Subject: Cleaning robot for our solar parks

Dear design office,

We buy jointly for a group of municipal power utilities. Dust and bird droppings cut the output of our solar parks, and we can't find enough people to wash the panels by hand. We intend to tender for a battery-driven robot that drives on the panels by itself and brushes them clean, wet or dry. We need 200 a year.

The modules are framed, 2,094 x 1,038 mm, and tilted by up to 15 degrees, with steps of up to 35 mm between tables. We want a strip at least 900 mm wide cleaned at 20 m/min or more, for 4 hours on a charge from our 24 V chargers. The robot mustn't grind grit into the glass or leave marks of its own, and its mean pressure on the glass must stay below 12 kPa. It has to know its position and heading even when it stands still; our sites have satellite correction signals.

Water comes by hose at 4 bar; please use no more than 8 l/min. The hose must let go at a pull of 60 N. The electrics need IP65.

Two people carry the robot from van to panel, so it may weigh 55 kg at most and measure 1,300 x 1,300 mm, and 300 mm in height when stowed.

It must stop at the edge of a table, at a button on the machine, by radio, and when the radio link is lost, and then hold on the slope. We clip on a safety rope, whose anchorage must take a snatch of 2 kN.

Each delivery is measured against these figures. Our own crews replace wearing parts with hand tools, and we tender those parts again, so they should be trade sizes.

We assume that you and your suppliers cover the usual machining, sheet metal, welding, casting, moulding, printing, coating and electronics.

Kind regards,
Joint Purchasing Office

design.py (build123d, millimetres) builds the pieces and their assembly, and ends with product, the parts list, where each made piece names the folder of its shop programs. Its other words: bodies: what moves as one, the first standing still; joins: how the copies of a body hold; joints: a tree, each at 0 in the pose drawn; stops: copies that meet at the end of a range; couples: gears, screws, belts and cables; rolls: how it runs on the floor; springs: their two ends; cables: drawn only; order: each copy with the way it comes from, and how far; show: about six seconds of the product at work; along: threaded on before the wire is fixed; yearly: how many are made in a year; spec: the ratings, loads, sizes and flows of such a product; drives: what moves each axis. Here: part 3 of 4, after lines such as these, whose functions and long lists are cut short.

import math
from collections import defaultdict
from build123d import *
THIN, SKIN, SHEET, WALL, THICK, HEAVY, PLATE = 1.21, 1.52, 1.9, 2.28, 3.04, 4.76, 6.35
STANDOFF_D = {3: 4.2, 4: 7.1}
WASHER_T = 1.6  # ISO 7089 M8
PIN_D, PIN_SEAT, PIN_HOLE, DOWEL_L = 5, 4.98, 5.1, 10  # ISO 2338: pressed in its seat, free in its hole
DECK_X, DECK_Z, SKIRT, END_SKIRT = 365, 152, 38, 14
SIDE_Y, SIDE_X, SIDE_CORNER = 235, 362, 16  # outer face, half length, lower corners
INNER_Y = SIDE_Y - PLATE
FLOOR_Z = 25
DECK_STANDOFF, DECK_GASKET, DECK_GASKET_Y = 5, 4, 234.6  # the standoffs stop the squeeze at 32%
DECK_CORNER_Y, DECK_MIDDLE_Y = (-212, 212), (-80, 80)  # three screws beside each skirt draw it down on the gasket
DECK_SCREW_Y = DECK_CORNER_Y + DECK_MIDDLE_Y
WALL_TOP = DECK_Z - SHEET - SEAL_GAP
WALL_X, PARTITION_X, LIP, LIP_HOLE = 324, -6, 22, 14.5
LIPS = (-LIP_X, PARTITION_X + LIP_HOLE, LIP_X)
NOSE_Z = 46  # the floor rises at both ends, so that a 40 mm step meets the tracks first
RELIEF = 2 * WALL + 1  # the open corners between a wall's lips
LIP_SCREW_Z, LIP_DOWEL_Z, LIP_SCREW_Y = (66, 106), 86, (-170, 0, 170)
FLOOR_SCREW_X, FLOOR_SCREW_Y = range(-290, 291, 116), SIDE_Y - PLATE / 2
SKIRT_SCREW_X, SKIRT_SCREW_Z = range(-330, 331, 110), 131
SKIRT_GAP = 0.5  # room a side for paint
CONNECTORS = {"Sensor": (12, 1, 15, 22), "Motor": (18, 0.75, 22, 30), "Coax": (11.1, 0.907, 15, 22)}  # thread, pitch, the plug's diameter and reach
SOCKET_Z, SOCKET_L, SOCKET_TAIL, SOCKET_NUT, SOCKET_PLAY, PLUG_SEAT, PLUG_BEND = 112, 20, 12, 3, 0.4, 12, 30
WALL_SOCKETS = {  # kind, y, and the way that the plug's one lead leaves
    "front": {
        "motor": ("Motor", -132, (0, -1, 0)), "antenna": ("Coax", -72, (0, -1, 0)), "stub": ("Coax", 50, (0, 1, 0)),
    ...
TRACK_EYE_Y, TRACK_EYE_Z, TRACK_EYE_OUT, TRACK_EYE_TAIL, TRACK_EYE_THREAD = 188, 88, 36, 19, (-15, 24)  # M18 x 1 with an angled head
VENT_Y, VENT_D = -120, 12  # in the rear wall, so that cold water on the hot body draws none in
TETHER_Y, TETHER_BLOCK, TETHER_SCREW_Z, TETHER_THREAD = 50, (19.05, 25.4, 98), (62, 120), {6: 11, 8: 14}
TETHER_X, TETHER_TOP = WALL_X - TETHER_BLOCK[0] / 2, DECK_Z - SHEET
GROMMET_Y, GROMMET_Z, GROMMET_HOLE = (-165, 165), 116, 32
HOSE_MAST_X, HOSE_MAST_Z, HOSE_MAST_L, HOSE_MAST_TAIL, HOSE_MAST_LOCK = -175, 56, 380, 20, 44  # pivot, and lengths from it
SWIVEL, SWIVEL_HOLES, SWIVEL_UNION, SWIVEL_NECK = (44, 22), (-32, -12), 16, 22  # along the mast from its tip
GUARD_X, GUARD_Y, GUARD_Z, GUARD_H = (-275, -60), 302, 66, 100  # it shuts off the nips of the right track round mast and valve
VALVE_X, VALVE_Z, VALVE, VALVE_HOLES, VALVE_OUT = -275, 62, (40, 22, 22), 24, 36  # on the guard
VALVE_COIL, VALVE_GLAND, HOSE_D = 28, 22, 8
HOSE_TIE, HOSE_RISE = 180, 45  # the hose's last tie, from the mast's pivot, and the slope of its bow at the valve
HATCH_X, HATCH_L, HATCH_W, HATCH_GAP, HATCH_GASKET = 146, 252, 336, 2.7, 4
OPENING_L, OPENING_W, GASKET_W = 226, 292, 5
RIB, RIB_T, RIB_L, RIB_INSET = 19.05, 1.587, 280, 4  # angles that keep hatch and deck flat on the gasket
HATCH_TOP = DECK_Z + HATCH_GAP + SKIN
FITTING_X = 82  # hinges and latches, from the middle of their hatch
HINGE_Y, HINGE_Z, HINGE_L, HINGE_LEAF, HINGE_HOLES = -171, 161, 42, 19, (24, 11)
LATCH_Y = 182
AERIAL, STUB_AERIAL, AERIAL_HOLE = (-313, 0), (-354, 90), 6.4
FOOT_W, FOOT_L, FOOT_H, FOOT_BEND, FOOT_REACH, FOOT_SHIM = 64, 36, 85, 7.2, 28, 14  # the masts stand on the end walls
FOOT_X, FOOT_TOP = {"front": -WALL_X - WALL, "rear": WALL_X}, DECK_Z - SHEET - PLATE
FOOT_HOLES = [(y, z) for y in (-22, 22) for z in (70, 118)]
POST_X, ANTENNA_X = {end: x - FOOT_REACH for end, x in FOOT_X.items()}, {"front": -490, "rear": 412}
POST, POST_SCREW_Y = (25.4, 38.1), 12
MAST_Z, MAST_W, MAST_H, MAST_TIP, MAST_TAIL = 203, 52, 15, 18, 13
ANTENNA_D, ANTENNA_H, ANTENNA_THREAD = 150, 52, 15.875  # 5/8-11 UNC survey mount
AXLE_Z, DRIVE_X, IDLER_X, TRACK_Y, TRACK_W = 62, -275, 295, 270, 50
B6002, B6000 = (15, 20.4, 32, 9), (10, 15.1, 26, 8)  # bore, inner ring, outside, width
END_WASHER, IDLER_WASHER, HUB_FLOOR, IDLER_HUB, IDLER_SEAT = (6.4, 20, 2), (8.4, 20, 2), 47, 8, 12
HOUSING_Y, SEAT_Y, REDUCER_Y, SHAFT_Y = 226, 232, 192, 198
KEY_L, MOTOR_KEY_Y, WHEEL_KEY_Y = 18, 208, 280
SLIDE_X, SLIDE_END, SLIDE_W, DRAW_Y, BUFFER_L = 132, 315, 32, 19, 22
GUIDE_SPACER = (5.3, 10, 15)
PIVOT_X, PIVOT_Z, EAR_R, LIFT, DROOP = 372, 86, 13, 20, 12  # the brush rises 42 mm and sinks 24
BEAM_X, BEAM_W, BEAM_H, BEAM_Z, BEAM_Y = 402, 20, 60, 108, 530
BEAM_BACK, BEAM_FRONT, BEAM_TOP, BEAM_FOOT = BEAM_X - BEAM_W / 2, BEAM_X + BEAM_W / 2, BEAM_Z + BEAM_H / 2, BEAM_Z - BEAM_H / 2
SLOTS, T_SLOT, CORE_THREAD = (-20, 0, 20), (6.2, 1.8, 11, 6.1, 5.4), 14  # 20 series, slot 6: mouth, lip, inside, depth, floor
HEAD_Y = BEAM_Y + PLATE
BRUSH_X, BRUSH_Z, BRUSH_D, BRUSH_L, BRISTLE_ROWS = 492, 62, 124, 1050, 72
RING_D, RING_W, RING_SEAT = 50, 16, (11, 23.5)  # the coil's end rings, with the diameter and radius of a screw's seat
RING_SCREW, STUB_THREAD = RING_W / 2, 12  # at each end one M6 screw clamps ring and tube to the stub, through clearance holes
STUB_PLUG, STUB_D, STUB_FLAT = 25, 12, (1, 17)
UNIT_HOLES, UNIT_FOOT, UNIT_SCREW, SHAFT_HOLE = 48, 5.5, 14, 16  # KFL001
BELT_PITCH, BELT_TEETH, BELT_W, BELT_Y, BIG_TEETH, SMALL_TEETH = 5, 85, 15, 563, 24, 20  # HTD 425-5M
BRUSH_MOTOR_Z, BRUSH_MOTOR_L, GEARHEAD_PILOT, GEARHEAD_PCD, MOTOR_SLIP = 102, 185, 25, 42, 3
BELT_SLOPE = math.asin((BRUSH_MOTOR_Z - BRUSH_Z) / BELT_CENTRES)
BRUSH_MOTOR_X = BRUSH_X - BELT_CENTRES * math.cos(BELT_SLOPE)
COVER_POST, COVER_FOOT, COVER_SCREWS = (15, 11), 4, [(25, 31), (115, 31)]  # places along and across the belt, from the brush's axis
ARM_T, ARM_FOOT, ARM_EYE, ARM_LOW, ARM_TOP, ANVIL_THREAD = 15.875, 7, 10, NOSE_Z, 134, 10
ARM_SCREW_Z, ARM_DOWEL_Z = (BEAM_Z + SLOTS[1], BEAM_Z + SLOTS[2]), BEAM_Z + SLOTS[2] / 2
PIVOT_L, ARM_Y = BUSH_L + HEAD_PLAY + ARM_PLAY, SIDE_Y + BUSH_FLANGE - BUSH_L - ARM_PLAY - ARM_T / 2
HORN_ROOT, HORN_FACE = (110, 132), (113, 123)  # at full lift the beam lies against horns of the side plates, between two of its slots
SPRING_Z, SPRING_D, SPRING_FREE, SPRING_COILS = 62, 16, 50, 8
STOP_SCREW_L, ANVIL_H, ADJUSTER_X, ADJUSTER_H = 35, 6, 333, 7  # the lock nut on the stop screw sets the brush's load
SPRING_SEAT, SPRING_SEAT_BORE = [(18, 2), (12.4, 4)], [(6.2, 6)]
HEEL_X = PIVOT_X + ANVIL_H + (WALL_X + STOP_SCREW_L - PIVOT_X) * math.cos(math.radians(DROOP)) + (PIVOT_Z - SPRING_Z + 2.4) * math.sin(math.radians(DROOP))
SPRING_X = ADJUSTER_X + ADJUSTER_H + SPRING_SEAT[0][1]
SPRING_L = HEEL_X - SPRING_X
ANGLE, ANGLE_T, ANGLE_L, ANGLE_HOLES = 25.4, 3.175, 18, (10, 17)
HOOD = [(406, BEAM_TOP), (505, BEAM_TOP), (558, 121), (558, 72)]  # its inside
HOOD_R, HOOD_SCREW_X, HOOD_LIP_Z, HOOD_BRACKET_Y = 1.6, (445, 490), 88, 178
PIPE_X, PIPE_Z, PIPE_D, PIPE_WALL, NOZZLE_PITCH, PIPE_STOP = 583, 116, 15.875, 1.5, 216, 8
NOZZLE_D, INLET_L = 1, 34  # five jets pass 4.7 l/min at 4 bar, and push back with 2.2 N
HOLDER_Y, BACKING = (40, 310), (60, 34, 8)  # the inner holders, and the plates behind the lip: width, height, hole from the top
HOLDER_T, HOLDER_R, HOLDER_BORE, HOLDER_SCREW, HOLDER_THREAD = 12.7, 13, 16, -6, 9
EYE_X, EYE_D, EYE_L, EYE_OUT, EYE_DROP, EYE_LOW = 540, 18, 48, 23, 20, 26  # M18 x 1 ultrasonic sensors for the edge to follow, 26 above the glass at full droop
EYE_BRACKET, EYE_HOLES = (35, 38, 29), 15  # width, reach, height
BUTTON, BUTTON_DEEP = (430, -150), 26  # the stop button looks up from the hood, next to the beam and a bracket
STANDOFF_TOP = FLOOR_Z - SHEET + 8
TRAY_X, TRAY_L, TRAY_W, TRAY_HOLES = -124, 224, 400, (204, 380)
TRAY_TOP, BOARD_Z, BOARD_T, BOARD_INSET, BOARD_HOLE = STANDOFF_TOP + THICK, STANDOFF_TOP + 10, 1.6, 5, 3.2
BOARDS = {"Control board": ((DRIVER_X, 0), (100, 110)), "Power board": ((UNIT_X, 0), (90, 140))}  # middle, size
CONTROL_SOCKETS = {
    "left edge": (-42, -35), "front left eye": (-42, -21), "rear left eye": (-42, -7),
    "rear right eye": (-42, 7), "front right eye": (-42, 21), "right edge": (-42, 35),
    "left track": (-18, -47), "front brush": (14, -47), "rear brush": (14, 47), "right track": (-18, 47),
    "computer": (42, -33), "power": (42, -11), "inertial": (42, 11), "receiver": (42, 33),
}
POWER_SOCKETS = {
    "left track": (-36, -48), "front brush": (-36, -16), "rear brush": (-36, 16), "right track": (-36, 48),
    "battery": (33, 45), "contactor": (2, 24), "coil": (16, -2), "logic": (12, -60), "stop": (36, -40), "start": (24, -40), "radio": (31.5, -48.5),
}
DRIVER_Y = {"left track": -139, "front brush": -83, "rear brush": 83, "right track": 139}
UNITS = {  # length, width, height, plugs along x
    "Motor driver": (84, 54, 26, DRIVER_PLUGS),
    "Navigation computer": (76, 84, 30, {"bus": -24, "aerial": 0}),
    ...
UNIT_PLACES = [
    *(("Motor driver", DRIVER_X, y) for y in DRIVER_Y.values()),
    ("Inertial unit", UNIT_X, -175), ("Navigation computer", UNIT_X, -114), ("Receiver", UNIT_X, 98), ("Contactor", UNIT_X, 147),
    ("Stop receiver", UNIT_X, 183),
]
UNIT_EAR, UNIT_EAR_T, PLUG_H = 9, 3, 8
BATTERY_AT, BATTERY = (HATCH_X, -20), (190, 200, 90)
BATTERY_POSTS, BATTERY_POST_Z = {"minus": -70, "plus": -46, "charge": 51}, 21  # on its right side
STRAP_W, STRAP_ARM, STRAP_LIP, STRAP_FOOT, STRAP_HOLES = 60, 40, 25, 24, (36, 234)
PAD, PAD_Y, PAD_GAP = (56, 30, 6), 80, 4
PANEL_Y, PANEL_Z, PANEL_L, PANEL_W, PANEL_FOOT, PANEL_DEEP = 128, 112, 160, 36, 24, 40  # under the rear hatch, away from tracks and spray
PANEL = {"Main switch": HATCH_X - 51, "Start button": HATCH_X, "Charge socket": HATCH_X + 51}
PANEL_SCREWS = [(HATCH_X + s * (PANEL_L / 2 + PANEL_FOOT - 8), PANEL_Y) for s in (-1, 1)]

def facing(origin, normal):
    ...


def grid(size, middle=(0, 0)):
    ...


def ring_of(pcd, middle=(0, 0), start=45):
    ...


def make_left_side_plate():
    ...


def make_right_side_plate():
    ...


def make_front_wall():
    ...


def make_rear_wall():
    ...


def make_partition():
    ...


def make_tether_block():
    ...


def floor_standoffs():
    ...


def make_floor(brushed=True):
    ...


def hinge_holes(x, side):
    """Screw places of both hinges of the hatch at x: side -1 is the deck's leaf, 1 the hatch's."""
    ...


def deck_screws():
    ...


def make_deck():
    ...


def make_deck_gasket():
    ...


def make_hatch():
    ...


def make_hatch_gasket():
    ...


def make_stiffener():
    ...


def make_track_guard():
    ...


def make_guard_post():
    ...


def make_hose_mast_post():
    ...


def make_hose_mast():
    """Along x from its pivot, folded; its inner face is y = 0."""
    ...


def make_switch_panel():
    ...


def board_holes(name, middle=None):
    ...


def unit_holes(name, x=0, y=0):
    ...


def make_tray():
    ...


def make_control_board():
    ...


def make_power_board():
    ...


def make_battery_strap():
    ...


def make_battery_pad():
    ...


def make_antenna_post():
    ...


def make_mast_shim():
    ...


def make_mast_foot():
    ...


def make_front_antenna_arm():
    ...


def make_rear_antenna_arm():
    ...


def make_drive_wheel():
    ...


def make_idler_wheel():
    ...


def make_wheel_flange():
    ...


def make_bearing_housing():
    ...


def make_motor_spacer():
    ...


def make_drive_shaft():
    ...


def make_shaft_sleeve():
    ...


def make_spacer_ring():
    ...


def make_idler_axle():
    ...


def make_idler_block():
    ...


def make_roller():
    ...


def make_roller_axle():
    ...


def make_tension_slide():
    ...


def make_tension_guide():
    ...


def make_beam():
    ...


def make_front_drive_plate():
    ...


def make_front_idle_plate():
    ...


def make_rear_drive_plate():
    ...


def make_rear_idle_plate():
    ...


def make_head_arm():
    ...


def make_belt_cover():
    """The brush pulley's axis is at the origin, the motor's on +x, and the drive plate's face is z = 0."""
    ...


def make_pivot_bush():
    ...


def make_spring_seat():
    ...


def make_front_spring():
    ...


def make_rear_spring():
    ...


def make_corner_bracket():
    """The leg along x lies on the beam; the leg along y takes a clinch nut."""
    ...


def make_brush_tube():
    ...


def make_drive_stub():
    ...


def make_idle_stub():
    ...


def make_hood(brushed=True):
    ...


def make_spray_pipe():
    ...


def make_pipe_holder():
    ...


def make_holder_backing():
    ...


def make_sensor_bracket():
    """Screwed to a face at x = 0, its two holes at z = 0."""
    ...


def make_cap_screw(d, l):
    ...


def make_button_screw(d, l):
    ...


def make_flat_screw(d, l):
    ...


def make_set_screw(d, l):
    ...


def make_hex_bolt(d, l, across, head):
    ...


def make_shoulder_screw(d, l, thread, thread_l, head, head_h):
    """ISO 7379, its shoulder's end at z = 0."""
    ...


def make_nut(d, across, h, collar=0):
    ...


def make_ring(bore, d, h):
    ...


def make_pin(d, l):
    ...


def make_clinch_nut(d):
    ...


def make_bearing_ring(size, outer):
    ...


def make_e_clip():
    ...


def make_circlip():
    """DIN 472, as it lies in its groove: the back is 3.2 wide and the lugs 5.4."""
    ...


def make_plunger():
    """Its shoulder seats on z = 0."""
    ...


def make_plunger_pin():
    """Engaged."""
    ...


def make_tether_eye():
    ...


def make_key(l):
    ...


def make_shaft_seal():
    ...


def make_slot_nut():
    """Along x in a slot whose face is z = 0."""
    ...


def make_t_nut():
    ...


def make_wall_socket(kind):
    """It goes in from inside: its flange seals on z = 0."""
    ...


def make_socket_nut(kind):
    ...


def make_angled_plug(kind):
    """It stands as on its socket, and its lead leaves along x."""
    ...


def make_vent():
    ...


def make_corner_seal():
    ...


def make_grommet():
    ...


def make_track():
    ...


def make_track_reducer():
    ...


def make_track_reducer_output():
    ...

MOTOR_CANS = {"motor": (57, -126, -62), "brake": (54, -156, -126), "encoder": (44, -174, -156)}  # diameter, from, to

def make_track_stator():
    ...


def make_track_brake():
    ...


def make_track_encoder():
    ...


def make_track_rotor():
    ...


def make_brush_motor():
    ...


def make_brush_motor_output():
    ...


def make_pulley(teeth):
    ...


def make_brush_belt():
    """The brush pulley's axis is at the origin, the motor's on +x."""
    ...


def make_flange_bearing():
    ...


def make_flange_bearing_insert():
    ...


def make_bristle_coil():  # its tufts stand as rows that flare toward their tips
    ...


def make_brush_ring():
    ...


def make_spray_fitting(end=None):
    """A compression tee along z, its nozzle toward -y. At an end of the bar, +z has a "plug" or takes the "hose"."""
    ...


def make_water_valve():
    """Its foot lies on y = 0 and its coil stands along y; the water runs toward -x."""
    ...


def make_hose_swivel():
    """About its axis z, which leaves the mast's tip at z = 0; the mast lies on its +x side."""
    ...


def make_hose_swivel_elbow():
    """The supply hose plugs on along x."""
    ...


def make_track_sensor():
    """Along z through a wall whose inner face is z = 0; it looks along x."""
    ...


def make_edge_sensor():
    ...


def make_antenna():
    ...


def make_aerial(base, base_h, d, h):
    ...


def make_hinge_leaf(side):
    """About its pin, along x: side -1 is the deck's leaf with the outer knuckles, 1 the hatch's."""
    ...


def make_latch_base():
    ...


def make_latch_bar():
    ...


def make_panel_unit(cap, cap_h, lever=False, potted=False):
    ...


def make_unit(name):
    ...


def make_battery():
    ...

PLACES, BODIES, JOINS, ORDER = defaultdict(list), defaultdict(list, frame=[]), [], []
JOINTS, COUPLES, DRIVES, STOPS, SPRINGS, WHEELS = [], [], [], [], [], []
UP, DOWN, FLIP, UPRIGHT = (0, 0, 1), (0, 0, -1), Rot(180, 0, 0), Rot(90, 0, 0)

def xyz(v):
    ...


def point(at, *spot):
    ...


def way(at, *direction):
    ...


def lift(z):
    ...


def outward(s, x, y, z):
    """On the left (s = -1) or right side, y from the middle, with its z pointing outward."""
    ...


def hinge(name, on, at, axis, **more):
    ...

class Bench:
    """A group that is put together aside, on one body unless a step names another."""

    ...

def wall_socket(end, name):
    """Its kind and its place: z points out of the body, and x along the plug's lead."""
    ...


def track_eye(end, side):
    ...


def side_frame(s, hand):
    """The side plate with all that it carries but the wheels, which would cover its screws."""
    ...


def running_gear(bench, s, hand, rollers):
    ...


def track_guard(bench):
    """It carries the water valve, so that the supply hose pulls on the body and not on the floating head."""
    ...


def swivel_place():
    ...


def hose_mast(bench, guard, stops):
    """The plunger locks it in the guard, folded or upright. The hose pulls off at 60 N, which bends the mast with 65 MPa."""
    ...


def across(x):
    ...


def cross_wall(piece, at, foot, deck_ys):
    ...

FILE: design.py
def mast_foot(end):
    bench, at = Bench(f"{end} mast foot"), Pos(FOOT_X[end], 0, FOOT_TOP) * FRONT
    foot = bench.put("Mast foot", at)
    bench.put("Clinch nut M5", *[at * Pos(FOOT_REACH, s * POST_SCREW_Y, -HEAVY) * FLIP for s in (-1, 1)], join=(foot, "press"))
    bench.put("Mast shim", at * Pos(FOOT_REACH, 0), join=(foot, "glue"))
    return bench


def end_wall(end, turn):
    at, on_web = turn * across(WALL_X), lambda x, s: [facing((FOOT_X[end] + x, y, z), (s, 0, 0)) for y, z in FOOT_HOLES]
    bench, wall = cross_wall(f"{end.title()} wall", at, NOSE_Z, DECK_SCREW_Y)
    bench.put("Clinch nut M5", *on_web(WALL, 1), join=(wall, "press"))
    bench.fit(mast_foot(end), (-1, 0, 0), 50)
    bench.put("Button screw M5x10", *on_web(-HEAVY, -1))
    for name in WALL_SOCKETS[end]:
        kind, spot = wall_socket(end, name)
        bench.put(f"{kind} socket", spot, come=way(spot, *DOWN))
        bench.put(f"{kind} socket nut", spot * lift(WALL))
    for eye in (track_eye(end, -1), track_eye(end, 1)):
        bench.put("Track sensor", eye)
        bench.put("Sensor nut", eye * lift(WALL), eye * FLIP, travel=50)
    if end == "rear":
        bench.put("Tether block", Pos(TETHER_X, TETHER_Y, TETHER_TOP), come=(-1, 0, 0))
        bench.put("Button screw M6x12", *[at * Pos(TETHER_Y, z, WALL) for z in TETHER_SCREW_Z])
        bench.put("Membrane vent", at * Pos(VENT_Y, SOCKET_Z, WALL))
        bench.put("Vent nut", at * Pos(VENT_Y, SOCKET_Z) * FLIP)
    stops = [at * Pos(s * ARM_Y, SPRING_Z) for s in (-1, 1)]
    bench.put("Clinch nut M6", *[spot * lift(WALL) for spot in stops], join=(wall, "press"))
    screws = bench.put("Hexagon bolt M6x35", *[spot * FLIP for spot in stops], travel=50)
    bench.put("Lock nut M6", *[spot * lift(ADJUSTER_X + ADJUSTER_H - WALL_X) * FLIP for spot in stops], come=way(at))
    return bench, screws


def electronics():
    bench = Bench("tray")
    tray = bench.put("Tray", lift(STANDOFF_TOP))
    for name, (middle, _) in BOARDS.items():
        bench.put("Standoff M3x10", *[Pos(x, y, STANDOFF_TOP) for x, y in board_holes(name)], come=DOWN, join=(tray, "press"))
        bench.put(name, Pos(*middle, BOARD_Z))
        bench.put("Button screw M3x8", *[Pos(x, y, BOARD_Z + BOARD_T) for x, y in board_holes(name)])
    for name, x, y in UNIT_PLACES:
        bench.put(name, Pos(x, y, TRAY_TOP))
        bench.put("Button screw M3x8", *[Pos(*spot, TRAY_TOP + UNIT_EAR_T) for spot in unit_holes(name, x, y)])
    return bench


def switch_panel():
    bench = Bench("switches")
    bench.put("Switch panel", Pos(HATCH_X, PANEL_Y))
    for piece, x in PANEL.items():
        bench.put(piece, Pos(x, PANEL_Y, PANEL_Z), travel=50)
        bench.put("Panel nut", Pos(x, PANEL_Y, PANEL_Z - SHEET) * FLIP, travel=45)
    return bench


def top_deck():
    bench, under = Bench("deck"), DECK_Z - SHEET
    deck = bench.put("Deck", lift(DECK_Z))
    rib = lambda x, z, s: Location(Plane((x, 0, z), x_dir=(s, 0, 0), z_dir=(0, s, 0)))
    bench.put("Stiffener", *[rib(s * (HATCH_X + OPENING_L / 2 + RIB_INSET), under, s) for s in (-1, 1)], come=DOWN, join=(deck, "glue"))
    for piece, spot in (("Whip aerial", AERIAL), ("Stub aerial", STUB_AERIAL)):
        bench.put(piece, Pos(*spot, DECK_Z))
        bench.put("Aerial nut", Pos(*spot, under) * FLIP)
    for end, x in (("front", -HATCH_X), ("rear", HATCH_X)):
        lid, latches = Bench(f"{end} lid", f"{end} hatch"), {}
        bench.put("Clinch nut M4", *[Pos(*spot, under) * FLIP for spot in hinge_holes(x, -1)], join=(deck, "press"))
        bench.put("Hatch gasket", Pos(x, 0, DECK_Z), join=(deck, "glue"))
        hatch = lid.put("Hatch", Pos(x, 0, HATCH_TOP - SKIN))
        lid.put("Stiffener", *[rib(x - s * (OPENING_L / 2 - RIB_INSET), HATCH_TOP - SKIN, s) for s in (-1, 1)], come=DOWN, join=(hatch, "glue"))
        lid.put("Clinch nut M4", *[Pos(*spot, HATCH_TOP - SKIN) * FLIP for spot in hinge_holes(x, 1)], join=(hatch, "press"))
        for i in (-1, 1):
            pin = Pos(x + i * FITTING_X, HINGE_Y, HINGE_Z)
            leaves = lid.unit([("Hinge deck leaf", pin, "frame"), ("Hinge hatch leaf", pin, lid.body)], UP)
        lid.put("Countersunk screw M4x8", *[Pos(*spot, HINGE_Z) for spot in hinge_holes(x, 1)])
        bench.fit(lid, UP, 30)
        bench.put("Countersunk screw M4x14", *[Pos(*spot, HINGE_Z) for spot in hinge_holes(x, -1)])
        for k, i in enumerate((-1, 1), 1):
            latch, stud = f"{end} latch {k}", Pos(x + i * FITTING_X, LATCH_Y)
            pair = bench.unit([("Latch base", stud * lift(DECK_Z), "frame"), ("Latch bar", stud * lift(HATCH_TOP), latch)], UP)
            bench.put("Button screw M4x8", stud * lift(HATCH_TOP + 8))
            bench.put("Thin nut M6", stud * lift(under) * FLIP)
            hinge(latch, "frame", stud * lift(HATCH_TOP), UP, holds_by=pair)
            latches[latch] = 90
        hinge(lid.body, "frame", Pos(x, HINGE_Y, HINGE_Z), (1, 0, 0), range=[0, 180], after=latches, holds_by="hand")
        STOPS.append({"joint": lid.body, "at": 180, "between": leaves})
    return bench


def edge_sensor(bench, at):
    bench.put("Sensor bracket", at, come=way(at, 1, 0, 0))
    bench.put("Button screw M5x8", *[at * facing((THICK, s * EYE_HOLES / 2, 0), (1, 0, 0)) for s in (-1, 1)])
    barrel = at * Pos(EYE_OUT, 0, -EYE_DROP)
    bench.put("Edge sensor", barrel * lift(-EYE_LOW), come=DOWN, travel=40)
    bench.put("Sensor nut", barrel * lift(THICK) * Rot(0, 0, 90))
    bench.put("Sensor nut", barrel * FLIP * Rot(0, 0, 90), travel=50)


def brush_roller(end, axis):
    """axis(s, y) is a place on the brush's axis."""
    bench = Bench(f"{end} roller", f"{end} brush")
    bench.put("Brush tube", axis(1, 0))
    for s, piece in ((1, "Drive stub"), (-1, "Idle stub")):
        bench.put(piece, axis(s, BRUSH_L / 2 - STUB_PLUG))
    rings = [("Brush ring", axis(s, BRUSH_L / 2 - RING_W), bench.body) for s in (1, -1)]
    bench.unit([("Bristle coil", axis(1, 0), bench.body), *rings], way(axis(-1, 0)), BRUSH_L + 60)
    bench.put("Button screw M6x16", *[axis(s, BRUSH_L / 2 - RING_SCREW) * facing((RING_SEAT[1], 0, 0), (1, 0, 0)) for s in (1, -1)], travel=60)
    return bench


def hood_and_spray_bar(head, turn):
    bench, lip = Bench("hood", head.body), HOOD[2][0]
    hood = bench.put("Hood", turn)
    bench.put("Stop button", turn * Pos(*BUTTON, BEAM_TOP + THIN))
    bench.put("Panel nut", turn * Pos(*BUTTON, BEAM_TOP) * FLIP * Rot(0, 0, 90))
    behind = [turn * Location(Plane((lip, s * y, PIPE_Z + HOLDER_SCREW), x_dir=(0, -1, 0), z_dir=(-1, 0, 0))) for y in HOLDER_Y for s in (-1, 1)]
    bench.put("Holder backing", *behind, join=(hood, "glue"))
    on_pipe = lambda y, s=-1: turn * Pos(PIPE_X, y, PIPE_Z) * UPRIGHT * (Rot(0, 180, 0) if s > 0 else Pos())
    bar = Bench("spray bar", head.body)
    middle = bar.put("Spray tee", on_pipe(0))
    for s, last in ((-1, "Spray inlet"), (1, "Spray elbow")):
        fitting = middle
        for k, (y, piece) in enumerate(zip(HOLDER_Y, ("Spray tee", last)), 1):
            pipe = bar.put("Spray pipe", on_pipe(s * (k - 0.5) * NOZZLE_PITCH, s), join=(fitting, "crimp"))
            bar.put("Pipe holder", on_pipe(s * y + HOLDER_T / 2), come=way(turn, 0, s, 0), travel=200)
            bar.put("Set screw M4x6", turn * Pos(PIPE_X, s * y, PIPE_Z - PIPE_D / 2 - 6) * FLIP)
            fitting = bar.put(piece, on_pipe(s * k * NOZZLE_PITCH, s), join=(pipe, "crimp"))
    bench.fit(bar, way(turn, 1, 0, 0), 40)
    bench.put("Button screw M4x12", *[at * lift(THICK) for at in behind])
    head.fit(bench, way(turn, 1, 0, 1), 80)
    for s in (-1, 1):
        edge = s * (BEAM_Y + PLATE / 2)
        head.put("Button screw M3x8", *[turn * Pos(x, edge, BEAM_TOP + THIN) for x in HOOD_SCREW_X], turn * facing((lip + THIN, edge, HOOD_LIP_Z), (1, 0, 0)))
        head.put("Button screw M5x8", turn * Pos(BEAM_FRONT + ANGLE_HOLES[1], s * HOOD_BRACKET_Y, BEAM_TOP + THIN))
        edge_sensor(head, turn * Pos(EYE_X, s * HEAD_Y, BEAM_Z) * Rot(0, 0, 90 * s))


def head_beam(end, turn):
    """Beam, arms and brackets. It is hung bare, while it is light and a driver reaches its pivot pins."""
    head, hooded = Bench(f"{end} head", f"{end} head"), end == "front"
    top, side = BEAM_Z + SLOTS[2], lambda s: way(turn, 0, s, 0)
    on_beam = lambda face, y, z: turn * Location(Plane((BEAM_X + face * BEAM_W / 2, y, z), x_dir=(0, 1, 0), z_dir=(face, 0, 0)))
    beam = head.put("Beam", turn * Pos(BEAM_X, 0, BEAM_Z) * UPRIGHT)
    for s in (-1, 1):
        nuts = [on_beam(1, s * HOOD_BRACKET_Y, top)] if hooded else []
        nuts += [*(on_beam(-1, s * ARM_Y, z) for z in ARM_SCREW_Z), on_beam(-s, s * (BEAM_Y - ANGLE_HOLES[0]), top)]
        for at in nuts:
            head.put("Slot nut", at, come=side(s), travel=round(BEAM_Y - abs(at.position.Y) + 15))

    anvils = []
    for s in (-1, 1):
        arm = Bench(f"{end} arm {s + 2}", head.body)
        lever = arm.put("Head arm", turn * Pos(PIVOT_X, s * ARM_Y, PIVOT_Z) * UPRIGHT)
        arm.put("Dowel pin", on_beam(-1, s * ARM_Y, ARM_DOWEL_Z) * lift(ARM_FOOT) * FLIP, join=(lever, "press"))
        anvils.append(arm.put("Cap screw M6x8", turn * facing((HEEL_X, s * ARM_Y, SPRING_Z), (-1, 0, 0))))
        head.fit(arm, way(turn, -1, 0, 0), 30)
        head.put("Button screw M5x12", *[on_beam(-1, s * ARM_Y, z) * lift(ARM_FOOT) for z in ARM_SCREW_Z])
        corners = [(Plane((BEAM_X - s * BEAM_W / 2, s * BEAM_Y, top), x_dir=(0, -s, 0), z_dir=(0, 0, -1)), on_beam(-s, s * (BEAM_Y - ANGLE_HOLES[0]), top))]
        if hooded:
            corners.append((Plane((BEAM_FRONT, s * HOOD_BRACKET_Y, BEAM_TOP), x_dir=DOWN, z_dir=(0, -1, 0)), on_beam(1, s * HOOD_BRACKET_Y, top)))
        for plane, nut in corners:
            angle, at = Bench(f"corner {len(PLACES['Corner bracket']) + 1}", head.body), turn * Location(plane)
            bracket = angle.put("Corner bracket", at)
            angle.put("Clinch nut M5", at * facing((ANGLE_T, ANGLE_HOLES[1], 0), (1, 0, 0)), join=(bracket, "press"))
            head.fit(angle, way(nut), 40)
            head.put("Button screw M5x8", nut * lift(ANGLE_T))
    hinge(head.body, "frame", turn * Pos(PIVOT_X, 0, PIVOT_Z), side(-1), range=[-DROOP, LIFT])  # it floats over steps up and down
    return head, beam, anvils

def brush_head(bench, end, turn):
    """Plates, roller and its drive, on the hung beam; the driven side is +y before the turn."""
    head, brush, shaft, hooded = bench.on(f"{end} head"), f"{end} brush", f"{end} brush motor", end == "front"
    belt_turn, side = Rot(0, 0, math.degrees(BELT_SLOPE) - 180), lambda s: way(turn, 0, s, 0)
    axis = lambda s, y: turn * outward(1, BRUSH_X, s * y, BRUSH_Z) * belt_turn * (Rot(0, 180, 0) if s < 0 else Pos())
    motor = lambda y: turn * outward(1, BRUSH_MOTOR_X, y, BRUSH_MOTOR_Z)
    pinion = lambda y: motor(y) * belt_turn * Rot(0, 0, 180 / SMALL_TEETH)
    drive = Bench(f"{end} brush drive", head.body)
    drive.put(f"{end.title()} drive plate", turn * Pos(0, HEAD_Y) * UPRIGHT)
    gearmotor = drive.unit([("Brush motor", motor(BEAM_Y), head.body), ("Brush motor output", pinion(BEAM_Y), shaft)], side(-1), 50)
    drive.put("Button screw M5x14", *[motor(HEAD_Y) * Pos(x, y) for x, y in ring_of(GEARHEAD_PCD)])
    head.fit(drive, side(1), BRUSH_MOTOR_L + 20)
    head.put(f"{end.title()} idle plate", turn * Pos(0, -BEAM_Y) * UPRIGHT, come=side(-1))
    for s in (1, -1):
        head.put("Countersunk screw M5x16", *[turn * outward(s, BEAM_X, HEAD_Y, BEAM_Z + z) for z in SLOTS])
        head.put("Countersunk screw M5x12", turn * outward(s, BEAM_X - s * (BEAM_W / 2 + ANGLE_HOLES[1]), HEAD_Y, BEAM_Z + SLOTS[2]))
    head.fit(brush_roller(end, axis), DOWN, 140)
    for s in (1, -1):
        seat = turn * outward(s, BRUSH_X, HEAD_Y, BRUSH_Z)
        head.unit([("Flange bearing", seat, head.body), ("Flange bearing insert", axis(s, HEAD_Y), brush)], side(s), 50)
        head.put("Cap screw M6x12", *[seat * Pos(i * UNIT_HOLES / 2, 0, UNIT_FOOT) for i in (-1, 1)])
        head.put("Set screw M4x4", axis(s, HEAD_Y + UNIT_SCREW) * facing((0, STUB_D / 2 + 4, 0), (0, 1, 0)), body=brush)

    pulleys = []
    for piece, at, body in (("Motor pulley", pinion(BELT_Y), shaft), ("Brush pulley", axis(1, BELT_Y), brush)):
        pulleys.append(head.put(piece, at, body=body))
        head.put("Set screw M5x6", at * facing((0, STUB_D / 2 - STUB_FLAT[0] + 6, 0), (0, 1, 0)), body=body)
    belt = head.put("Brush belt", axis(1, BELT_Y), in_place="wound")  # endless: it is pushed on together with both pulleys
    cover = axis(1, HEAD_Y)
    head.put("Belt cover", cover, travel=60)
    head.put("Button screw M5x10", *[cover * Pos(x, y, COVER_FOOT) for x, y in COVER_SCREWS], travel=60)
    if hooded:
        hood_and_spray_bar(head, turn)

    hinge(brush, head.body, axis(1, 0), side(-1))
    hinge(shaft, head.body, motor(BELT_Y), side(-1))
    COUPLES.append({"follows": shaft, "drive": brush, "between": pulleys, "belt": belt})
    DRIVES.append({"joint": brush, "by": gearmotor, "rated": 2.7, "peak": 5.4, "speed": 1500, "brake": False})  # 0.25 N m x 10 x 1.2 x 0.9


FRONT, REAR = Rot(0, 0, 180), Pos()
robot, base = Bench("robot"), Bench("floor")
floor = base.put("Floor", lift(FLOOR_Z))
base.put("Standoff M4x8", *[Pos(x, y, FLOOR_Z - SHEET) for x, y in floor_standoffs()], come=DOWN, join=(floor, "press"))
robot.fit(base, UP, 0)
front_wall, front_stops = end_wall("front", FRONT)
rear_wall, rear_stops = end_wall("rear", REAR)
partition, web = cross_wall("Partition", across(PARTITION_X), FLOOR_Z, DECK_CORNER_Y)
partition.put("Grommet", *[across(PARTITION_X) * Pos(y, GROMMET_Z) for y in GROMMET_Y], join=(web, "snap"))
for wall in (front_wall, partition, rear_wall):  # they stand loose, in wet sealant, until both sides are on
    robot.fit(wall, UP, 30)
for s, hand in ((-1, "left"), (1, "right")):
    side, plate, rollers = side_frame(s, hand)
    robot.fit(side, (0, s, 0), 240)
    robot.put("Button screw M5x12", *[outward(s, x, SIDE_Y, z) for x in LIPS for z in LIP_SCREW_Z])
    robot.put("Button screw M3x8", *[Pos(x, s * FLOOR_SCREW_Y, FLOOR_Z - SHEET) * FLIP for x in FLOOR_SCREW_X])
    corners = [turn * Pos(WALL_X, s * i * (INNER_Y - RELIEF / 2), z) for turn, i in ((FRONT, -1), (REAR, 1)) for z in (NOSE_Z + RELIEF / 2, WALL_TOP - RELIEF / 2)]
    robot.put("Corner seal", *corners, in_place="poured", join=(plate, "glue"))
    running_gear(robot, s, hand, rollers)
robot.put("Button screw M4x8", *[Pos(x, y, z - SHEET) * FLIP for x, z in zip(LIPS, (NOSE_Z, FLOOR_Z, NOSE_Z)) for y in LIP_SCREW_Y])
hose_mast(robot, *track_guard(robot))
robot.fit(electronics(), UP, 130)
robot.put("Button screw M4x8", *[Pos(x, y, TRAY_TOP) for x, y in grid(TRAY_HOLES, (TRAY_X, 0))], travel=130)
robot.fit(switch_panel(), UP, 130)
robot.put("Button screw M4x8", *[Pos(x, y, STANDOFF_TOP + SHEET) for x, y in PANEL_SCREWS])
robot.put("Battery", Pos(*BATTERY_AT, FLOOR_Z), travel=130)
clamp = Bench("battery clamp")
strap = clamp.put("Battery strap", Pos(*BATTERY_AT, FLOOR_Z))
clamp.put("Battery pad", *[Pos(*BATTERY_AT, FLOOR_Z) * Pos(0, s * PAD_Y, BATTERY[2] + PAD_GAP) * FLIP for s in (-1, 1)], travel=100, join=(strap, "glue"))
robot.fit(clamp, UP, 130)
robot.put("Button screw M4x8", *[Pos(x, y, STANDOFF_TOP + SHEET) for x, y in grid(STRAP_HOLES, BATTERY_AT)])
for end, turn, stop_screws in zip(("front", "rear"), (FRONT, REAR), (front_stops, rear_stops)):
    for s in (-1, 1):
        seat = turn * facing((SPRING_X, s * ARM_Y, SPRING_Z), (1, 0, 0))
        robot.put("Spring seat", seat * lift(-SPRING_SEAT[0][1]))
        spring = robot.put(f"{end.title()} spring", seat, travel=50)
        SPRINGS.append({"copy": spring, "from": ["frame", point(seat)], "to": [f"{end} head", point(seat, 0, 0, SPRING_L)]})
    head, beam, anvils = head_beam(end, turn)
    robot.fit(head, way(turn, 1, 0, 0), 90)
    robot.put("Pivot pin", *[turn * outward(s, PIVOT_X, ARM_Y + ARM_T / 2, PIVOT_Z) for s in (-1, 1)], body=head.body)
    brush_head(robot, end, turn)
    for name in WALL_SOCKETS[end]:
        kind, at = wall_socket(end, name)
        robot.put(f"{kind} plug", at, path=[way(turn, 14, 0, 0), [0, 0, -110]])
    STOPS += [
        {"joint": head.body, "at": LIFT, "between": [beam, plate]},
        {"joint": head.body, "at": -DROOP, "between": [anvils[0], stop_screws[0]]},
    ]
robot.put("Deck gasket", lift(WALL_TOP), join=("Front wall-1", "glue"))  # self-adhesive on all three walls and both side plates
robot.fit(top_deck(), UP, 50)
robot.put("Button screw M4x8", *[Pos(x, y, DECK_Z) for x, y in deck_screws()])  # these squeeze the gasket, and only then are the skirts screwed
robot.put("Button screw M4x8", *[outward(s, x, SIDE_Y + SKIRT_GAP + SHEET, SKIRT_SCREW_Z) for s in (-1, 1) for x in SKIRT_SCREW_X])
robot.put("Tether eye", Pos(TETHER_X, TETHER_Y, DECK_Z))
for end, turn in (("front", FRONT), ("rear", REAR)):
    mast, root = Bench(f"{end} mast"), Pos(POST_X[end], 0, MAST_Z) * turn
    mast.put(f"{end.title()} antenna arm", root)
    mast.put("Antenna", Pos(ANTENNA_X[end], 0, MAST_Z) * turn)
    mast.put("Antenna bolt", Pos(ANTENNA_X[end], 0, MAST_Z - THICK) * FLIP)
    robot.put("Antenna post", Pos(POST_X[end], 0, DECK_Z))
    robot.fit(mast, UP, 40)
    robot.put("Cap screw M5x70", *[root * Pos(0, s * POST_SCREW_Y) for s in (-1, 1)], travel=70)
ORDER += robot.steps


# ================================================================ harness
def lead(d, finish, *corners):
    """A cable along straight runs with bends of four diameters. A corner is a point on the frame, or (body, point)."""
    spots = [(c[0], Vector(c[1])) if isinstance(c[0], str) else ("frame", Vector(c)) for c in corners]
    runs = [(b - a).normalized() for (_, a), (_, b) in zip(spots, spots[1:])]
    through = [[spots[0][0], xyz(spots[0][1]), xyz(runs[0])]]
    for (body, p), u, v in zip(spots[1:], runs, runs[1:]):
        reach = 4 * d * math.tan(math.radians(u.get_angle(v)) / 2)
        through += [[body, xyz(p - u * reach), xyz(u)], [body, xyz(p + v * reach), xyz(v)]] if reach > 0.1 else [[body, xyz(p), xyz(u)]]
    return {"d": d, "finish": finish, "through": through + [[spots[-1][0], xyz(spots[-1][1]), xyz(runs[-1])]]}


def rise(spot, z):
    return [spot, (spot[0], spot[1], z)]


def drop(spot, z):
    return rise(spot, z)[::-1]


def socket(board, name):
    (x, y), (dx, dy) = BOARDS[board][0], (POWER_SOCKETS if board == "Power board" else CONTROL_SOCKETS)[name]
    return (x + dx, y + dy, BOARD_Z + BOARD_T)


def plug(unit, name, y=None):
    _, x, y = next(p for p in UNIT_PLACES if p[0] == unit and y in (None, p[2]))
    return (x + UNITS[unit][3][name], y, TRAY_TOP + UNITS[unit][2] + PLUG_H)


def mouths(end, name):
    """Where a lead leaves the plug outside the wall, and the socket inside it."""
    kind, at = wall_socket(end, name)
    return point(at, CONNECTORS[kind][3], 0, PLUG_BEND), point(at, 0, 0, -SOCKET_TAIL)


def inner_leads():
    black, red, grey = "black rubber", "red rubber", "grey rubber"
    control, power = (lambda name, board=board: socket(board, name) for board in BOARDS)
    pole = lambda name, s: (power(name)[0], power(name)[1] + s * 3.6, power(name)[2])
    driver = lambda axis, name: plug("Motor driver", name, DRIVER_Y[axis])
    arch = lambda d, finish, a, b, z: lead(d, finish, *rise(a, z), *drop(b, z))
    low, aisle = FLOOR_Z + BATTERY_POST_Z, GROMMET_Y[1]
    post = lambda name: (BATTERY_AT[0] + BATTERY_POSTS[name], BATTERY_AT[1] + BATTERY[1] / 2 + 4, low)
    under = lambda name, dx=0: rise((PANEL[name] + dx, PANEL_Y, PANEL_Z - PANEL_DEEP), low)
    through = lambda k, dy, dz, to: [*((PARTITION_X + dx, GROMMET_Y[k] + dy, GROMMET_Z + dz) for dx in (26, -26)), *drop(to, GROMMET_Z + dz)]
    inward = lambda end, name: [tail := mouths(end, name)[1], (tail[0] - math.copysign(24, tail[0]), *tail[1:])]
    cables = [
        lead(6, red, post("plus"), *under("Main switch", 5)[::-1]),
        lead(6, red, *under("Main switch", -5), (PANEL["Main switch"] - 5, aisle + 20, low), *through(1, 6, 4, pole("battery", 1))),
        lead(6, black, post("minus"), (post("minus")[0], aisle, low), *through(1, -2, -7, pole("battery", -1))),
        lead(6, black, post("charge"), *under("Charge socket")[::-1]),
        arch(6, red, pole("contactor", 1), plug("Contactor", "in"), 110),
        arch(6, red, pole("contactor", -1), plug("Contactor", "out"), 118),
        arch(4, grey, power("coil"), plug("Contactor", "coil"), 102),
        lead(4, grey, *inward("front", "stop"), *drop(power("stop"), 126)),
        lead(4, black, *inward("front", "valve"), *drop(driver("rear brush", "brake"), 116)),
        lead(3, grey, *under("Start button"), (PANEL["Start button"], aisle + 36, low), (50, aisle + 36, GROMMET_Z - 5), *through(1, 7, -5, power("start"))),
        arch(4, grey, power("radio"), plug("Stop receiver", "loop"), 134),
        arch(5, grey, power("logic"), control("power"), 80),
        arch(4, grey, control("computer"), plug("Navigation computer", "bus"), 96),
        arch(3, grey, control("receiver"), plug("Receiver", "bus"), 84),
        arch(3, grey, control("inertial"), plug("Inertial unit", "bus"), 90),
        lead(6, black, *inward("front", "motor"), *drop(driver("front brush", "motor"), SOCKET_Z)),
        lead(6, black, *inward("rear", "motor"), (250, aisle + 10, GROMMET_Z), *through(1, -6, 3, driver("rear brush", "motor"))),
        lead(3, black, *inward("front", "antenna"), *drop(plug("Receiver", "front"), 124)),
        lead(3, black, *inward("front", "stub"), *drop(plug("Stop receiver", "stub"), 130)),
        lead(3, black, *inward("rear", "antenna"), (260, -aisle + 4, GROMMET_Z), *through(0, 4, 4, plug("Receiver", "rear"))),
        arch(3, black, (*AERIAL, DECK_Z - 8), plug("Navigation computer", "aerial"), 122),
    ]
    for axis in DRIVER_Y:
        cables += [arch(6, red, power(axis), driver(axis, "supply"), 104 if "track" in axis else 96), arch(4, grey, control(axis), driver(axis, "bus"), 88)]
    for s, hand in ((-1, "left"), (1, "right")):
        for (name, (d, z0, z1)), size, high in zip(MOTOR_CANS.items(), (6, 3, 4), (123, 126, 127)):
            cables.append(arch(size, black, (DRIVE_X, s * (REDUCER_Y + (z0 + z1) / 2), AXLE_Z + d / 2 + 6), driver(f"{hand} track", name), high))
        front, rear = (point(track_eye(end, s), 0, 0, -TRACK_EYE_TAIL) for end in ("front", "rear"))
        cables += [
            lead(4, black, *inward("front", f"{hand} edge"), *drop(control(f"{hand} edge"), SOCKET_Z)),
            lead(4, black, front, *rise((front[0] + 17, *front[1:]), 126), (-240, s * 170, 110), *drop(control(f"front {hand} eye"), 102)),
            lead(4, black, rear, (rear[0] - 24, *rear[1:]), *through(s > 0, 0, 9 if s > 0 else -4, control(f"rear {hand} eye"))),
        ]
    return cables


def mast_hose(finish, inlet):
    """8 x 6 polyurethane, tied along the outer half of the mast. From there it bows freely over the pivot into the valve."""
    union, inward = point(swivel_place(), 0, 0, -SWIVEL[0] - SWIVEL_UNION), [-1, 0, 0]
    tie = xyz((HOSE_MAST_X + HOSE_TIE, *union[1:]))
    bow = Pos(*inlet) * lift(4 * HOSE_D) * Rot(0, -HOSE_RISE, 0) * lift(-4 * HOSE_D)
    through = [["hose mast", union, inward], ["hose mast", tie, inward], ["frame", point(bow), way(bow, *inward)], ["frame", xyz(inlet), inward]]
    return {"d": HOSE_D, "finish": finish, "through": through}


def outer_leads():
    black, grey = "black rubber", "grey rubber"
    front, rear = (lambda x, y, z, body=body, s=s: (body, (s * x, y, z)) for body, s in (("front head", -1), ("rear head", 1)))
    outlet = lambda end, name: mouths(end, name)[0]
    tail, notch, ahead = BEAM_Y - BRUSH_MOTOR_L - 8, (PIVOT_Z + EAR_R + HORN_ROOT[0]) / 2, BEAM_FRONT + 6
    motor, plug_x, gap = outlet("front", "motor"), WALL_X + PLUG_BEND, DECK_X + 3.5
    cables = [
        lead(6, black, front(BRUSH_MOTOR_X, -tail, BRUSH_MOTOR_Z), front(BRUSH_MOTOR_X, -tail + 14, BRUSH_MOTOR_Z), front(PIVOT_X, -290, notch),
             (-gap, -245, notch), (-gap, -200, notch), (motor[0], motor[1] - 8, motor[2]), motor),
        lead(6, grey, rear(BRUSH_MOTOR_X, tail, BRUSH_MOTOR_Z), rear(BRUSH_MOTOR_X, tail - 25, BRUSH_MOTOR_Z), rear(BRUSH_MOTOR_X + 8, tail - 27, 160),
             rear(BRUSH_MOTOR_X + 30, tail - 34, 190), rear(BEAM_X, tail - 45, 192), rear(ahead, tail - 58, 170), rear(ahead, tail - 75, 125), rear(ahead, 170, 60),
             *drop(outlet("rear", "motor"), 54)),
    ]
    eye_top, below = BEAM_Z - EYE_DROP - EYE_LOW + EYE_L, BEAM_FOOT - 8
    for s, hand in ((-1, "left"), (1, "right")):
        y, skin, spot = s * (HEAD_Y + EYE_OUT), s * (HEAD_Y + 5), outlet("front", f"{hand} edge")
        along = [(EYE_X, y, eye_top), (EYE_X, y, 126), (500, skin, 126), (440, skin, 120), (ahead + 6, skin, below), (ahead, s * 490, below), (ahead, spot[1] + s * 60, below)]
        cables.append(lead(4, black, *[front(*p) for p in along], *drop(spot, below)))

    tnc, valve_y, coil_y = MAST_Z + 9, GUARD_Y + THICK + VALVE[1] / 2 + 2, GUARD_Y + THICK + VALVE[1] + VALVE_COIL / 2
    stop, valve = outlet("front", "stop"), outlet("front", "valve")
    button = BEAM_TOP + THIN - BUTTON_DEEP
    into_plug = lambda s, spot, dy: [(s * gap, spot[1] + dy, 130), (s * plug_x, spot[1] + dy, SOCKET_Z), spot]
    beside = HEAD_Y + 11
    return cables + [
        lead(3, grey, (ANTENNA_X["front"] + 40, 0, tnc), (-385, 0, tnc), (-362, -30, tnc), (-gap, -92, 196), (-gap, -110, 168),
             *into_plug(-1, outlet("front", "antenna"), -16)),
        lead(3, grey, (ANTENNA_X["rear"] - 40, 0, tnc), (322, 0, tnc), (300, -34, tnc), (304, -34, 178), (gap, -34, 178),
             *into_plug(1, outlet("rear", "antenna"), 16)),
        lead(3, black, *rise((*STUB_AERIAL, DECK_Z - 8), SOCKET_Z), outlet("front", "stub")),
        lead(4, black, front(BUTTON[0], -BUTTON[1], button), front(BUTTON[0], -BUTTON[1], button - 6), front(ahead, -BUTTON[1], below - 8), *drop(stop, below - 8)),
        lead(4, black, (VALVE_X - VALVE_GLAND, coil_y, VALVE_Z), (-325, coil_y, VALVE_Z), (-350, valve_y + 12, notch), (-gap, 290, notch), (-gap, 210, notch),
             (valve[0], valve[1] + 8, valve[2]), valve),
        mast_hose(black, (VALVE_X + VALVE_OUT, valve_y, VALVE_Z)),
        lead(HOSE_D, black, (VALVE_X - VALVE_OUT, valve_y, VALVE_Z), (-335, valve_y, VALVE_Z), (-PIVOT_X, valve_y, PIVOT_Z), front(PIVOT_X, beside, PIVOT_Z),
             front(470, beside, PIPE_Z), front(PIPE_X, beside, PIPE_Z), front(PIPE_X, 2 * NOZZLE_PITCH + INLET_L, PIPE_Z)),  # the feed hose, 8 x 6 polyurethane
    ]


def copies(piece, shape):
    return [at * shape for at in PLACES[piece]]


if __name__ == "__main__":
    assembly = Compound(children=[
        *copies("Left side plate", make_left_side_plate()),  # Left side plate
        *copies("Right side plate", make_right_side_plate()),  # Right side plate
        *copies("Deck", make_deck()),  # Deck
        *copies("Hatch", make_hatch()),  # Hatch
        *copies("Front wall", make_front_wall()),  # Front wall
        *copies("Rear wall", make_rear_wall()),  # Rear wall
        *copies("Floor", make_floor()),  # Floor
        *copies("Partition", make_partition()),  # Partition
        *copies("Tray", make_tray()),  # Tray
        *copies("Battery strap", make_battery_strap()),  # Battery strap
        *copies("Switch panel", make_switch_panel()),  # Switch panel
        *copies("Track guard", make_track_guard()),  # Track guard
        *copies("Wheel flange", make_wheel_flange()),  # Wheel flange
        *copies("Hood", make_hood()),  # Hood
        *copies("Sensor bracket", make_sensor_bracket()),  # Sensor bracket
        *copies("Holder backing", make_holder_backing()),  # Holder backing
        *copies("Mast foot", make_mast_foot()),  # Mast foot
        *copies("Mast shim", make_mast_shim()),  # Mast shim
        *copies("Front antenna arm", make_front_antenna_arm()),  # Front antenna arm
        *copies("Rear antenna arm", make_rear_antenna_arm()),  # Rear antenna arm
        *copies("Antenna post", make_antenna_post()),  # Antenna post
        *copies("Deck gasket", make_deck_gasket()),  # Deck gasket
        *copies("Hatch gasket", make_hatch_gasket()),  # Hatch gasket
        *copies("Battery pad", make_battery_pad()),  # Battery pad
        *copies("Control board", make_control_board()),  # Control board
        *copies("Power board", make_power_board()),  # Power board
        *copies("Beam", make_beam()),  # Beam
        *copies("Corner bracket", make_corner_bracket()),  # Corner bracket
        *copies("Brush tube", make_brush_tube()),  # Brush tube
        *copies("Stiffener", make_stiffener()),  # Stiffener
        *copies("Drive wheel", make_drive_wheel()),  # Drive wheel
        *copies("Idler wheel", make_idler_wheel()),  # Idler wheel
        *copies("Guard post", make_guard_post()),  # Guard post
        *copies("Hose mast post", make_hose_mast_post()),  # Hose mast post
        *copies("Hose mast", make_hose_mast()),  # Hose mast
        *copies("Tether block", make_tether_block()),  # Tether block
        *copies("Bearing housing", make_bearing_housing()),  # Bearing housing
        *copies("Motor spacer", make_motor_spacer()),  # Motor spacer
        *copies("Spacer ring", make_spacer_ring()),  # Spacer ring
        *copies("Tension guide", make_tension_guide()),  # Tension guide
        *copies("Idler block", make_idler_block()),  # Idler block
        *copies("Head arm", make_head_arm()),  # Head arm
        *copies("Pipe holder", make_pipe_holder()),  # Pipe holder
        *copies("Front drive plate", make_front_drive_plate()),  # Front drive plate
        *copies("Front idle plate", make_front_idle_plate()),  # Front idle plate
        *copies("Rear drive plate", make_rear_drive_plate()),  # Rear drive plate
        *copies("Rear idle plate", make_rear_idle_plate()),  # Rear idle plate
        *copies("Drive shaft", make_drive_shaft()),  # Drive shaft
        *copies("Idler axle", make_idler_axle()),  # Idler axle
        *copies("Roller axle", make_roller_axle()),  # Roller axle
        *copies("Shaft sleeve", make_shaft_sleeve()),  # Shaft sleeve
        *copies("Drive stub", make_drive_stub()),  # Drive stub
        *copies("Idle stub", make_idle_stub()),  # Idle stub
        *copies("Tension slide", make_tension_slide()),  # Tension slide
        *copies("Spray pipe", make_spray_pipe()),  # Spray pipe
        *copies("Front spring", make_front_spring()),  # Front spring
        *copies("Rear spring", make_rear_spring()),  # Rear spring
        *copies("Roller", make_roller()),  # Roller
        *copies("Pivot bush", make_pivot_bush()),  # Pivot bush
        *copies("Spring seat", make_spring_seat()),  # Spring seat
        *copies("Belt cover", make_belt_cover()),  # Belt cover
        *copies("Bearing 6000 inner ring", make_bearing_ring(B6000, outer=False)),  # Bearing 6000 inner ring
        *copies("Bearing 6002 inner ring", make_bearing_ring(B6002, outer=False)),  # Bearing 6002 inner ring
        *copies("Bearing 6000 outer ring", make_bearing_ring(B6000, outer=True)),  # Bearing 6000 outer ring
        *copies("Bearing 6002 outer ring", make_bearing_ring(B6002, outer=True)),  # Bearing 6002 outer ring
        *copies("Sensor socket", make_wall_socket("Sensor")),  # Sensor socket
        *copies("Sensor socket nut", make_socket_nut("Sensor")),  # Sensor socket nut
        *copies("Sensor plug", make_angled_plug("Sensor")),  # Sensor plug
        *copies("Motor socket", make_wall_socket("Motor")),  # Motor socket
        *copies("Motor socket nut", make_socket_nut("Motor")),  # Motor socket nut
        *copies("Motor plug", make_angled_plug("Motor")),  # Motor plug
        *copies("Coax socket", make_wall_socket("Coax")),  # Coax socket
        *copies("Coax socket nut", make_socket_nut("Coax")),  # Coax socket nut
        *copies("Coax plug", make_angled_plug("Coax")),  # Coax plug
        *copies("Membrane vent", make_vent()),  # Membrane vent
        *copies("Grommet", make_grommet()),  # Grommet
        *copies("Corner seal", make_corner_seal()),  # Corner seal
        *copies("Circlip 32", make_circlip()),  # Circlip 32
        *copies("Key 5x18", make_key(KEY_L)),  # Key 5x18
        *copies("End washer", make_ring(*END_WASHER)),  # End washer
        *copies("Idler washer", make_ring(*IDLER_WASHER)),  # Idler washer
        *copies("Guide spacer", make_ring(*GUIDE_SPACER)),  # Guide spacer
        *copies("T-nut M8", make_t_nut()),  # T-nut M8
        *copies("Wide washer M8", make_ring(8.4, 24, 2)),  # Wide washer M8
        *copies("Shaft seal", make_shaft_seal()),  # Shaft seal
        *copies("Tension buffer", make_ring(8.5, 25, BUFFER_L + 1)),  # Tension buffer
        *copies("Pivot pin", make_shoulder_screw(10, PIVOT_L, 8, 13, 16, 7)),  # Pivot pin
        *copies("Index plunger", make_plunger()),  # Index plunger
        *copies("Index plunger pin", make_plunger_pin()),  # Index plunger pin
        *copies("Tether eye", make_tether_eye()),  # Tether eye
        *copies("Slot nut", make_slot_nut()),  # Slot nut
        *copies("Track", make_track()),  # Track
        *copies("Track reducer", make_track_reducer()),  # Track reducer
        *copies("Track reducer output", make_track_reducer_output()),  # Track reducer output
        *copies("Track stator", make_track_stator()),  # Track stator
        *copies("Track rotor", make_track_rotor()),  # Track rotor
        *copies("Track brake", make_track_brake()),  # Track brake
        *copies("Track encoder", make_track_encoder()),  # Track encoder
        *copies("Brush motor", make_brush_motor()),  # Brush motor
        *copies("Brush motor output", make_brush_motor_output()),  # Brush motor output
        *copies("Motor pulley", make_pulley(SMALL_TEETH)),  # Motor pulley
        *copies("Brush pulley", make_pulley(BIG_TEETH)),  # Brush pulley
        *copies("Brush belt", make_brush_belt()),  # Brush belt
        *copies("Flange bearing", make_flange_bearing()),  # Flange bearing
        *copies("Flange bearing insert", make_flange_bearing_insert()),  # Flange bearing insert
        *copies("Bristle coil", make_bristle_coil()),  # Bristle coil
        *copies("Brush ring", make_brush_ring()),  # Brush ring
        *copies("Water valve", make_water_valve()),  # Water valve
        *copies("Hose swivel", make_hose_swivel()),  # Hose swivel
        *copies("Hose swivel elbow", make_hose_swivel_elbow()),  # Hose swivel elbow
        *copies("Spray tee", make_spray_fitting()),  # Spray tee
        *copies("Spray elbow", make_spray_fitting("plug")),  # Spray elbow
        *copies("Spray inlet", make_spray_fitting("hose")),  # Spray inlet
        *copies("Edge sensor", make_edge_sensor()),  # Edge sensor
        *copies("Track sensor", make_track_sensor()),  # Track sensor
        *copies("Sensor nut", make_nut(EYE_D, 24, 4)),  # Sensor nut
        *copies("Antenna", make_antenna()),  # Antenna
        *copies("Antenna bolt", make_hex_bolt(ANTENNA_THREAD, 19, 23.8, 10)),  # Antenna bolt
        *copies("Whip aerial", make_aerial(28, 6, 6, 56)),  # Whip aerial
        *copies("Stub aerial", make_aerial(12, 4, 8, 22)),  # Stub aerial
        *copies("Hinge deck leaf", make_hinge_leaf(-1)),  # Hinge deck leaf
        *copies("Hinge hatch leaf", make_hinge_leaf(1)),  # Hinge hatch leaf
        *copies("Latch base", make_latch_base()),  # Latch base
        *copies("Latch bar", make_latch_bar()),  # Latch bar
        *copies("Stop button", make_panel_unit(40, 14, potted=True)),  # Stop button
        *copies("Main switch", make_panel_unit(26, 6, lever=True)),  # Main switch
        *copies("Start button", make_panel_unit(20, 3)),  # Start button
        *copies("Charge socket", make_panel_unit(26, 8)),  # Charge socket
        *copies("Panel nut", make_nut(22, 27, 5)),  # Panel nut
        *copies("Motor driver", make_unit("Motor driver")),  # Motor driver
        *copies("Navigation computer", make_unit("Navigation computer")),  # Navigation computer
        *copies("Receiver", make_unit("Receiver")),  # Receiver
        *copies("Stop receiver", make_unit("Stop receiver")),  # Stop receiver
        *copies("Inertial unit", make_unit("Inertial unit")),  # Inertial unit
        *copies("Contactor", make_unit("Contactor")),  # Contactor
        *copies("Battery", make_battery()),  # Battery
        *copies("Aerial nut", make_nut(6, 10, 3)),  # Aerial nut
        *copies("Button screw M3x8", make_button_screw(3, 8)),  # Button screw M3x8
        *copies("Button screw M4x12", make_button_screw(4, 12)),  # Button screw M4x12
        *copies("Button screw M4x8", make_button_screw(4, 8)),  # Button screw M4x8
        *copies("Button screw M5x10", make_button_screw(5, 10)),  # Button screw M5x10
        *copies("Button screw M5x12", make_button_screw(5, 12)),  # Button screw M5x12
        *copies("Button screw M5x14", make_button_screw(5, 14)),  # Button screw M5x14
        *copies("Button screw M5x20", make_button_screw(5, 20)),  # Button screw M5x20
        *copies("Button screw M5x8", make_button_screw(5, 8)),  # Button screw M5x8
        *copies("Button screw M6x12", make_button_screw(6, 12)),  # Button screw M6x12
        *copies("Button screw M6x16", make_button_screw(6, 16)),  # Button screw M6x16
        *copies("Button screw M8x20", make_button_screw(8, 20)),  # Button screw M8x20
        *copies("Cap screw M4x25", make_cap_screw(4, 25)),  # Cap screw M4x25
        *copies("Cap screw M5x30", make_cap_screw(5, 30)),  # Cap screw M5x30
        *copies("Cap screw M5x60", make_cap_screw(5, 60)),  # Cap screw M5x60
        *copies("Cap screw M5x70", make_cap_screw(5, 70)),  # Cap screw M5x70
        *copies("Cap screw M6x12", make_cap_screw(6, 12)),  # Cap screw M6x12
        *copies("Cap screw M6x8", make_cap_screw(6, 8)),  # Cap screw M6x8
        *copies("Cap screw M8x50", make_cap_screw(8, 50)),  # Cap screw M8x50
        *copies("Clinch nut M4", make_clinch_nut(4)),  # Clinch nut M4
        *copies("Clinch nut M5", make_clinch_nut(5)),  # Clinch nut M5
        *copies("Clinch nut M6", make_clinch_nut(6)),  # Clinch nut M6
        *copies("Countersunk screw M4x14", make_flat_screw(4, 14)),  # Countersunk screw M4x14
        *copies("Countersunk screw M4x8", make_flat_screw(4, 8)),  # Countersunk screw M4x8
        *copies("Countersunk screw M5x12", make_flat_screw(5, 12)),  # Countersunk screw M5x12

        *copies("Countersunk screw M5x16", make_flat_screw(5, 16)),  # Countersunk screw M5x16
        *copies("Dowel pin", make_pin(PIN_D, DOWEL_L)),  # Dowel pin
        *copies("E-clip", make_e_clip()),  # E-clip
        *copies("Hexagon bolt M6x35", make_hex_bolt(6, STOP_SCREW_L, 10, 4)),  # Hexagon bolt M6x35
        *copies("Hexagon bolt M8x60", make_hex_bolt(8, 60, 13, 5.3)),  # Hexagon bolt M8x60
        *copies("Lock nut M6", make_nut(6, 10, 5.2, 1.8)),  # Lock nut M6
        *copies("Lock nut M8", make_nut(8, 13, 6.8, 2.4)),  # Lock nut M8
        *copies("Set screw M4x4", make_set_screw(4, 4)),  # Set screw M4x4
        *copies("Set screw M4x6", make_set_screw(4, 6)),  # Set screw M4x6
        *copies("Set screw M5x5", make_set_screw(5, 5)),  # Set screw M5x5
        *copies("Set screw M5x6", make_set_screw(5, 6)),  # Set screw M5x6
        *copies("Standoff M3x10", make_ring(3, STANDOFF_D[3], 10)),  # Standoff M3x10
        *copies("Standoff M4x5", make_ring(4, STANDOFF_D[4], DECK_STANDOFF)),  # Standoff M4x5
        *copies("Standoff M4x8", make_ring(4, STANDOFF_D[4], 8)),  # Standoff M4x8
        *copies("Thin nut M6", make_nut(6, 10, 3)),  # Thin nut M6
        *copies("Vent nut", make_nut(VENT_D, 18, 6)),  # Vent nut
        *copies("Washer M8", make_ring(8.4, 16, WASHER_T)),  # Washer M8
    ])


# ================================================================ product
def made(material, finish):
    return {"material": material, "finish": finish}


def thread(d, pitch, start, end, male=False):
    return {"male": male, "d": d, "pitch": pitch, "from": list(start), "to": list(end)}


def bought(name, finish, material=None, grams=None, *threads, **more):
    given = {"bought": name, "finish": finish, "material": material, "grams": grams, "threads": list(threads), **more}
    return {key: value for key, value in given.items() if value}


PAINT, BRIGHT, DARK, BLACK, STEEL = "#cdd0cc paint", "aluminium", "#39423f paint", "#2e3032 plastic", "stainless steel"
AL_SHEET, AL_BAR, AL_SECTION, TURNED_STEEL = "aluminium 5052-H32", "aluminium 6061-T6", "aluminium 6063-T6", "stainless steel 303"
TRACK_MOTOR = "brushless gear motor 24 V 100 W 3000 rpm with 60 mm planetary reducer 36:1, spring-applied brake and encoder"
BRUSH_MOTOR = "brushless gear motor 24 V 80 W 3000 rpm with 52 mm planetary gearbox 10:1 and Hall sensors, IP65"
BRUSH_COIL = "spiral strip brush coil 124 x 38.3 x 1050, soft nylon bristles, its channel fixed to two end rings"
HINGE, LATCH, FLANGE_UNIT = "nylon butt hinge 42 x 38, offset", "nylon turn latch with detent, M6 stud", "flange bearing unit KFL001, sealed"
PLUNGER = "index plunger M10 x 1, stainless, hardened 5 mm pin, 8 mm stroke, with spring and rest position"
HOSE_SWIVEL = "hose swivel joint 10 bar, with 8 mm hose union and a breakaway hose plug that lets go at 60 N"
PANEL_THREAD, AERIAL_THREAD = thread(22, 1.5, (0, 0, 0), (0, 0, -16), True), thread(6, 0.75, (0, 0, 0), (0, 0, -8), True)
LATCH_THREAD = thread(4, 0.7, (0, 0, HATCH_TOP - DECK_Z + 8), (0, 0, HATCH_TOP - DECK_Z - 1))
